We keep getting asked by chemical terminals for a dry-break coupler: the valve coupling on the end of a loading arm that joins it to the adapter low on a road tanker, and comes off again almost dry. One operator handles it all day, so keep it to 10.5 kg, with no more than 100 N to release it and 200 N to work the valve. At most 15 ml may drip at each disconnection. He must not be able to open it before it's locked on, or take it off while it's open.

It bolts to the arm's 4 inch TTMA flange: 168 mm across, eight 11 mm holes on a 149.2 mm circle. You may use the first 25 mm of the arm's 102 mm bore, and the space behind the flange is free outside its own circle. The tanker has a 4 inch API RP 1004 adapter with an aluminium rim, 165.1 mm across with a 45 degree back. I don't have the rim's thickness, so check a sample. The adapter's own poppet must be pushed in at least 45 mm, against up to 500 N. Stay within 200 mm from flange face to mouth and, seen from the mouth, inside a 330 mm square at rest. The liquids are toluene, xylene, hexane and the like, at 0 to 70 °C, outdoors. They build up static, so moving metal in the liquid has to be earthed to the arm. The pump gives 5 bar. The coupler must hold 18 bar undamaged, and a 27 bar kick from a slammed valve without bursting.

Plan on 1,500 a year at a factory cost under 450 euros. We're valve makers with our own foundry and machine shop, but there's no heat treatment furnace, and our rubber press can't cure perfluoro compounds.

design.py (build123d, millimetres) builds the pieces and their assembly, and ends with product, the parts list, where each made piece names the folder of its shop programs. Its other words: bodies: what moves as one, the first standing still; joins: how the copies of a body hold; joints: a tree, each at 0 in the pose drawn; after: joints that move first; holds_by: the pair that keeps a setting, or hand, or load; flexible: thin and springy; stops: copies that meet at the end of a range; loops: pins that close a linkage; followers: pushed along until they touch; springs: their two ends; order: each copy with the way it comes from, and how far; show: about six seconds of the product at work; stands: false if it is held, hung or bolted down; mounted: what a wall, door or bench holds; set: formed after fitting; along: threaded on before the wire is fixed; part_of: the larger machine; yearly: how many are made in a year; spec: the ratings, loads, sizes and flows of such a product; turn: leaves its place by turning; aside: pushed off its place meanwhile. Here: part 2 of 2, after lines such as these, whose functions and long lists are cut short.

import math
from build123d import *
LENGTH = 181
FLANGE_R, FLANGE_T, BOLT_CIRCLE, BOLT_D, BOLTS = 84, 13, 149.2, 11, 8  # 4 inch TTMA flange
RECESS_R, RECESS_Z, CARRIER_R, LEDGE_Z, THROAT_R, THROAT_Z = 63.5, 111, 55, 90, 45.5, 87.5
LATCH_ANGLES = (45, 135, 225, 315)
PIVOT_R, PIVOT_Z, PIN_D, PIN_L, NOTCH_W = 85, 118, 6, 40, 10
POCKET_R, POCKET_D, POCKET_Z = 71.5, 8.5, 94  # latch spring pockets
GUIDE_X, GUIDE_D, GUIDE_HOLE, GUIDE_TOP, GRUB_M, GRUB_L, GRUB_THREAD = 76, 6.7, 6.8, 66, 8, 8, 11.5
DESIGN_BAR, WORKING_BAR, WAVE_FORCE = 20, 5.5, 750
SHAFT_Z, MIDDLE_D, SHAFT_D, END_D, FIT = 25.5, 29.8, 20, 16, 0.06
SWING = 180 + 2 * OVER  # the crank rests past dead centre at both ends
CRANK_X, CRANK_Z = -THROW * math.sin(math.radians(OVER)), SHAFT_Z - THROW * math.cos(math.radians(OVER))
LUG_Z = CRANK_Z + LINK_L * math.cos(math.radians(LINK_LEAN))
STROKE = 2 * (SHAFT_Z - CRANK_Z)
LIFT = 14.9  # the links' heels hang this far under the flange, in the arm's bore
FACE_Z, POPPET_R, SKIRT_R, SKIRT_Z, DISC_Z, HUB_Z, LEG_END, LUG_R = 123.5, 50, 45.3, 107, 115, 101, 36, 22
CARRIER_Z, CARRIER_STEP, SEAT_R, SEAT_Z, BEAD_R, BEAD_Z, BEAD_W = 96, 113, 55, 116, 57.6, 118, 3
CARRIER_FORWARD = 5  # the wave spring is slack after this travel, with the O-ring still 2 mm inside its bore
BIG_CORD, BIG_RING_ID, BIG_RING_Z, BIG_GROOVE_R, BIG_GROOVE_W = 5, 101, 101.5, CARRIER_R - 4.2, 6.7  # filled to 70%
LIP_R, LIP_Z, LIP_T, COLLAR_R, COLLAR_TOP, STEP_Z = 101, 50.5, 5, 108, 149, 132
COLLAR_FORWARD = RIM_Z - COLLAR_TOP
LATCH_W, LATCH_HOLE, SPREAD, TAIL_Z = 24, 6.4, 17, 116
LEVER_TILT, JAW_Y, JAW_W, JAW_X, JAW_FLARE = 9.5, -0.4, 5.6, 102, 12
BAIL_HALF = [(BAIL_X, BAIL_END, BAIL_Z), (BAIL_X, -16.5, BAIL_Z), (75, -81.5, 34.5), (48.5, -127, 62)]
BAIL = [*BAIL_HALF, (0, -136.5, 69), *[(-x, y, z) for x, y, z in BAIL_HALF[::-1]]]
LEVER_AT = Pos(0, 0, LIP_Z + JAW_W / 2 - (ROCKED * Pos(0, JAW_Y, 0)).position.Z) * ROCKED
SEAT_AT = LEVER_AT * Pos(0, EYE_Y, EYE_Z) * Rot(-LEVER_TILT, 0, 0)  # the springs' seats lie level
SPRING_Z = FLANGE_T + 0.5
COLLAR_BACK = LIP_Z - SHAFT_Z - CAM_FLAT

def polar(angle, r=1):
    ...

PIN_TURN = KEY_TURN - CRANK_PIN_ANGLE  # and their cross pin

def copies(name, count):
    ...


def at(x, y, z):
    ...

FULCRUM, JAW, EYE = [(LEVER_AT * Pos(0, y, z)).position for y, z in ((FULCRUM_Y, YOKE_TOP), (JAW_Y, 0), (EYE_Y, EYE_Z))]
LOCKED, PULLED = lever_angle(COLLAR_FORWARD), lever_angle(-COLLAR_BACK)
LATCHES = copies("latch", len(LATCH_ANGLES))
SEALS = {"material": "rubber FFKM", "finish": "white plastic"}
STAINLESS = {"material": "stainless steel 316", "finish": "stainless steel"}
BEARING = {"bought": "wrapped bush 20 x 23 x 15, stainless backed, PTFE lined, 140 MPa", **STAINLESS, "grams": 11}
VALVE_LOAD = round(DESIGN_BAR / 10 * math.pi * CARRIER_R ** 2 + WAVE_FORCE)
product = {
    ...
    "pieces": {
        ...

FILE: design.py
        "Gland O-ring": {"bought": "ORING 25x2.5", **SEALS},
        "Shaft O-ring": {"bought": "ORING 20x2.5", **SEALS},
        "Latch pin": {"bought": "slotted spring pin ISO 8752 6 x 40, heavy duty, stainless", **STAINLESS, "grams": 5.3},
        "Crank pin": {"bought": "slotted spring pin ISO 8752 6 x 40, heavy duty, stainless", **STAINLESS, "grams": 5.3},
        "Crank bush": {"bought": "wrapped bush 14 x 16 x 15, stainless backed, PTFE lined, 140 MPa", **STAINLESS, "grams": 5},
        "End sleeve": BEARING,
        "Gland bearing": BEARING,

        "Clevis pin": {"bought": "clevis pin ISO2341 B 14 x 55, 4 mm cross hole, stainless 17-4PH, aged to 725 MPa yield", "material": "stainless steel 17-4PH", "finish": "stainless steel", "grams": 77},
        "Washer": {"bought": "shim ring 14 x 20 x 0.5, stainless, DIN 988", **STAINLESS, "grams": 0.6},
        "Shim": {"bought": "shim ring 14 x 20 x 1.5, stainless, DIN 988", **STAINLESS, "grams": 1.9},
        "Link split pin": {"bought": "opened split pin ISO1234 4 x 22, in 14 mm pin, stainless", **STAINLESS, "grams": 3, "set": True},
        "Bail split pin": {"bought": "opened split pin ISO1234 2 x 16, in 8 mm pin, stainless", **STAINLESS, "grams": 0.4, "set": True},
        "Circlip": {"bought": "bore circlip DIN 472 32 x 1.2, groove 33.7 x 1.3, stainless", **STAINLESS, "grams": 2.3, "flexible": True},
        "Shoulder screw": {"bought": "shoulder screw 8 x 40, M6, ISO 7379 sizes, stainless", **STAINLESS, "grams": 23,
                           "threads": [{"male": True, "d": 6, "pitch": 1, "from": [0, 0, -2.6], "to": [0, 0, -11]}]},
        "Nut washer": {"bought": "ISO7089 M6", **STAINLESS},
        "Lock nut": {"bought": "ISO7040 M6", **STAINLESS},
        "Grub screw": {"bought": "ISO4026 M8x8", **STAINLESS},
    },
    "bodies": {
        "frame": ["Body-1"],
        "collar": ["Collar-1"],
        "lever": ["Collar lever-1", "Bail-1", *copies("Bail split pin", 2)],
        **{name: [name.capitalize()] for name in LATCHES},
        "handle": ["Handle-1", "Shaft-1", "Crank-1", "Crank bush-1", "Crank pin-1", "Shoulder screw-1", "Nut washer-1", "Lock nut-1"],
        "links": [*copies("Link", 2), *copies("Clevis pin", 2), *copies("Washer", 2), *copies("Shim", 2), *copies("Link split pin", 2)],
        "poppet": ["Poppet-1"],
        "carrier": ["Seal carrier-1", "Product seal-1", "Carrier O-ring-1"],
    },
    "joins": [*[[pin, "Body-1", "press"] for pin in copies("Latch pin", 4)], ["Crank pin-1", "Crank-1", "press"], ["Crank pin-1", "Shaft-1", "press"],
              ["Crank bush-1", "Crank-1", "press"], ["End sleeve-1", "Body-1", "press"], ["Gland bearing-1", "Gland bush-1", "press"]],
    "joints": [
        {"name": "lever", "type": "turn-slide", "on": "frame", "moves": "lever", "at": at(*EYE), "axis": [0, 0, 1], "about": [1, 0, 0],
         "range": {"turn": [LOCKED - 0.2, PULLED + 0.2], "slide": [-COLLAR_BACK, COLLAR_FORWARD]}, "holds_by": "hand"},
        {"name": "collar", "type": "slide", "on": "frame", "moves": "collar", "at": at(0, 0, STEP_Z), "axis": [0, 0, 1], "range": [-COLLAR_BACK, COLLAR_FORWARD]},
        *[{"name": name, "type": "hinge", "on": "frame", "moves": name, "at": at(*polar(a, PIVOT_R), PIVOT_Z), "axis": [*polar(a + 90), 0], "range": [0, SPREAD],
           "holds_by": "load"} for name, a in zip(LATCHES, LATCH_ANGLES)],
        {"name": "handle", "type": "hinge", "on": "frame", "moves": "handle", "at": at(0, 0, SHAFT_Z), "axis": [0, -1, 0], "range": [0, SWING],
         "after": {"lever.slide": COLLAR_FORWARD}, "holds_by": ["Link-1", "Shaft-1"]},
        {"name": "poppet", "type": "slide", "on": "frame", "moves": "poppet", "at": at(0, 0, LUG_Z), "axis": [0, 0, 1], "range": [-0.3, STROKE + 0.4]},
        {"name": "links", "type": "hinge", "on": "poppet", "moves": "links", "at": at(0, 0, LUG_Z), "axis": [0, 1, 0]},
        # As the poppet lifts, the wave spring drives the carrier on to the adapter's face, about 1 mm; with no adapter it goes on until the spring is slack
        {"name": "carrier", "type": "slide", "on": "frame", "moves": "carrier", "at": at(0, 0, BIG_RING_Z), "axis": [0, 0, 1], "range": [RECESS_Z - CARRIER_STEP, CARRIER_FORWARD]},
    ],
    "loops": [{"between": ["handle", "links"], "at": at(CRANK_X, 0, CRANK_Z), "axis": [0, 1, 0]},
              {"between": ["collar", "lever"], "type": "slot", "at": at(*JAW), "axis": [1, 0, 0], "along": [0, 1, 0]}],
    "followers": [{"joint": "lever.turn", "between": ["Collar lever-1", "Body-1"], "toward": 1},  # the springs keep its fulcrum on the guide rib
                  {"joint": "carrier", "between": ["Product seal-1", "Poppet-1"], "toward": 1}],
    "stops": [{"joint": "handle", "at": 0, "between": ["Link-1", "Shaft-1"]}, {"joint": "handle", "at": SWING, "between": ["Link-1", "Shaft-1"]},
              {"joint": "lever.slide", "at": COLLAR_FORWARD, "between": ["Collar-1", "Body-1"]}, {"joint": "lever.slide", "at": -COLLAR_BACK, "between": ["Collar-1", "Handle-1"]},
              *[{"joint": name, "at": SPREAD, "between": [name.capitalize(), "Collar-1"]} for name in LATCHES],
              {"joint": "carrier", "at": RECESS_Z - CARRIER_STEP, "between": ["Seal carrier-1", "Body-1"]}],
    "springs": [
        *[{"copy": copy, "from": ["frame", at(x, 0, SPRING_Z)], "to": ["lever", at(x, 0, SEAT_AT.position.Z)]} for copy, x in zip(copies("Collar spring", 2), (GUIDE_X, -GUIDE_X))],
        *[{"copy": copy, "from": ["frame", at(*polar(a, POCKET_R), POCKET_Z)], "to": [name, at(*polar(a, POCKET_R), TAIL_Z)]}
          for copy, name, a in zip(copies("Latch spring", 4), LATCHES, LATCH_ANGLES)],
        {"copy": "Wave spring-1", "from": ["frame", at(0, 0, LEDGE_Z)], "to": ["carrier", at(0, 0, CARRIER_Z)]},
    ],
    "order": [
        {"put": ["Body-1"]},
        {"put": copies("Latch spring", 4), "from": [0, 0, 1], "travel": 100},
        *[step for k, a in enumerate(LATCH_ANGLES, 1) for step in ({"put": [f"Latch-{k}"], "from": [*polar(a), 0], "travel": 50},
                                                                   {"put": [f"Latch pin-{k}"], "from": [*polar(a + 90), 0], "travel": 90})],
        {"put": ["Collar-1"], "from": [0, 0, -1], "travel": 160},

        {"put": ["Collar lever-1"], "turn": {"at": at(*JAW), "axis": [1, 0, 0], "angle": 1 - LEVER_TILT}, "from": [0, 1, 0], "travel": 130},
        {"put": ["Collar spring-1"], "from": [1, 0, 0], "travel": 60},
        {"put": ["Collar spring-2"], "from": [-1, 0, 0], "travel": 60},
        {"put": copies("Guide pin", 2), "from": [0, 0, -1], "travel": 70},
        {"put": copies("Grub screw", 2), "from": [0, 0, -1], "travel": 15},
        {"put": ["Bail-1"], "from": [0, *polar(180 + LEVER_TILT)], "travel": 140},
        {"put": copies("Bail split pin", 2), "path": [[0, *polar(90 + LEVER_TILT, 20)], [0, 120, 0]]},
        {"put": ["End sleeve-1"], "from": [0, -1, 0], "travel": 170},
        {"put": ["Wave spring-1"], "from": [0, 0, 1], "travel": 100},
        {"group": "carrier", "steps": [{"put": ["Seal carrier-1"]}, {"put": ["Product seal-1"], "from": [0, 0, 1], "travel": 20},
                                       {"put": ["Carrier O-ring-1"], "from": [0, 0, -1], "travel": 20}]},
        {"put": ["@carrier"], "from": [0, 0, 1], "travel": 90},
        {"group": "crank", "steps": [{"put": ["Crank-1"]}, {"put": ["Crank bush-1"], "from": [0, -1, 0], "travel": 20}]},
        {"group": "valve", "steps": [
            {"put": ["Poppet-1"]},
            {"put": copies("Link", 2), "from": [0, 0, -1], "travel": 70},
            {"put": ["@crank"], "from": [0, 0, -1], "travel": 70},
            {"put": copies("Washer", 2), "from": [0, -1, 0], "travel": 50},
            {"put": copies("Clevis pin", 2), "from": [0, -1, 0], "travel": 80},
            {"put": copies("Shim", 2), "from": [0, 1, 0], "travel": 50},
            *[{"put": [pin], "from": [way, 0, 0], "travel": 30} for pin, way in zip(copies("Link split pin", 2), (1, -1))]]},
        {"put": ["@valve"], "from": [0, 0, 1], "travel": 210},
        {"put": ["Shaft-1"], "from": [0, -1, 0], "travel": 200, "aside": dict.fromkeys(copies("Link", 2), [11, 0, -1])},  # with the links swung clear of it
        {"group": "gland", "steps": [{"put": ["Gland bush-1"]}, *[{"put": [ring], "from": [0, 1, 0], "travel": 50}
                                                                   for ring in (*copies("Gland O-ring", 2), *copies("Shaft O-ring", 2), "Gland bearing-1")]]},
        {"put": ["@gland"], "from": [0, -1, 0], "travel": 80},
        {"put": ["Circlip-1"], "from": [0, -1, 0], "travel": 50},
        {"put": ["Crank pin-1"], "from": [polar(PIN_TURN)[0], 0, -polar(PIN_TURN)[1]], "travel": 70},
        {"put": ["Handle-1"], "from": [0, -1, 0], "travel": 80},
        {"put": ["Shoulder screw-1"], "path": [[0, 0, 60], [0, -12, 0], [0, 0, 90]]},
        {"put": ["Nut washer-1"], "from": [0, 0, -1], "travel": 20},
        {"put": ["Lock nut-1"], "from": [0, 0, -1], "travel": 20},
    ],
    "show": [{"move": dict.fromkeys(LATCHES, SPREAD), "seconds": 0.4}, {"move": dict.fromkeys(LATCHES, 0), "seconds": 0.4}, {"move": {"lever.slide": COLLAR_FORWARD}, "seconds": 1},
             {"move": {"handle": SWING}, "seconds": 1.8}, {"move": {"handle": 0}, "seconds": 1.8}, {"move": {"lever.slide": 0}, "seconds": 1}],

    "spec": {
        "size": [None, 295, LENGTH + LIFT], "grams": 8500, "mates": [["Body-1", f"PCD {BOLT_CIRCLE}"]],
        "work": [{"drive": "handle", "by": "arm", "out": "poppet", "travel": 50, "newtons": 500}],  # against the adapter's spring
        "loads": [{"in": "Body-1", "bar": DESIGN_BAR}, {"on": "Poppet-1", "newtons": VALVE_LOAD, "way": [0, 0, 1], "at": at(0, 0, FACE_Z)}, {"joint": "handle", "newtons": 200},
                  {"on": "Bail-1", "newtons": 100, "way": [0, 0, -1], "at": at(*(LEVER_AT * Pos(BAIL[len(BAIL_HALF)])).position)}],
        # The 4 inch way becomes a ring round the open poppet; bore is that ring's width
        "flows": [{"of": "chemicals", "bar": WORKING_BAR, "in": at(-35, 0, 3), "out": at(0, 70, 170), "open": {"lever.slide": COLLAR_FORWARD, "handle": SWING}, "shut": {"handle": 0}, "bore": 25}],
    },
    "stands": False,
    "mounted": ["Body-1"],
    "part_of": "loading arm",
}
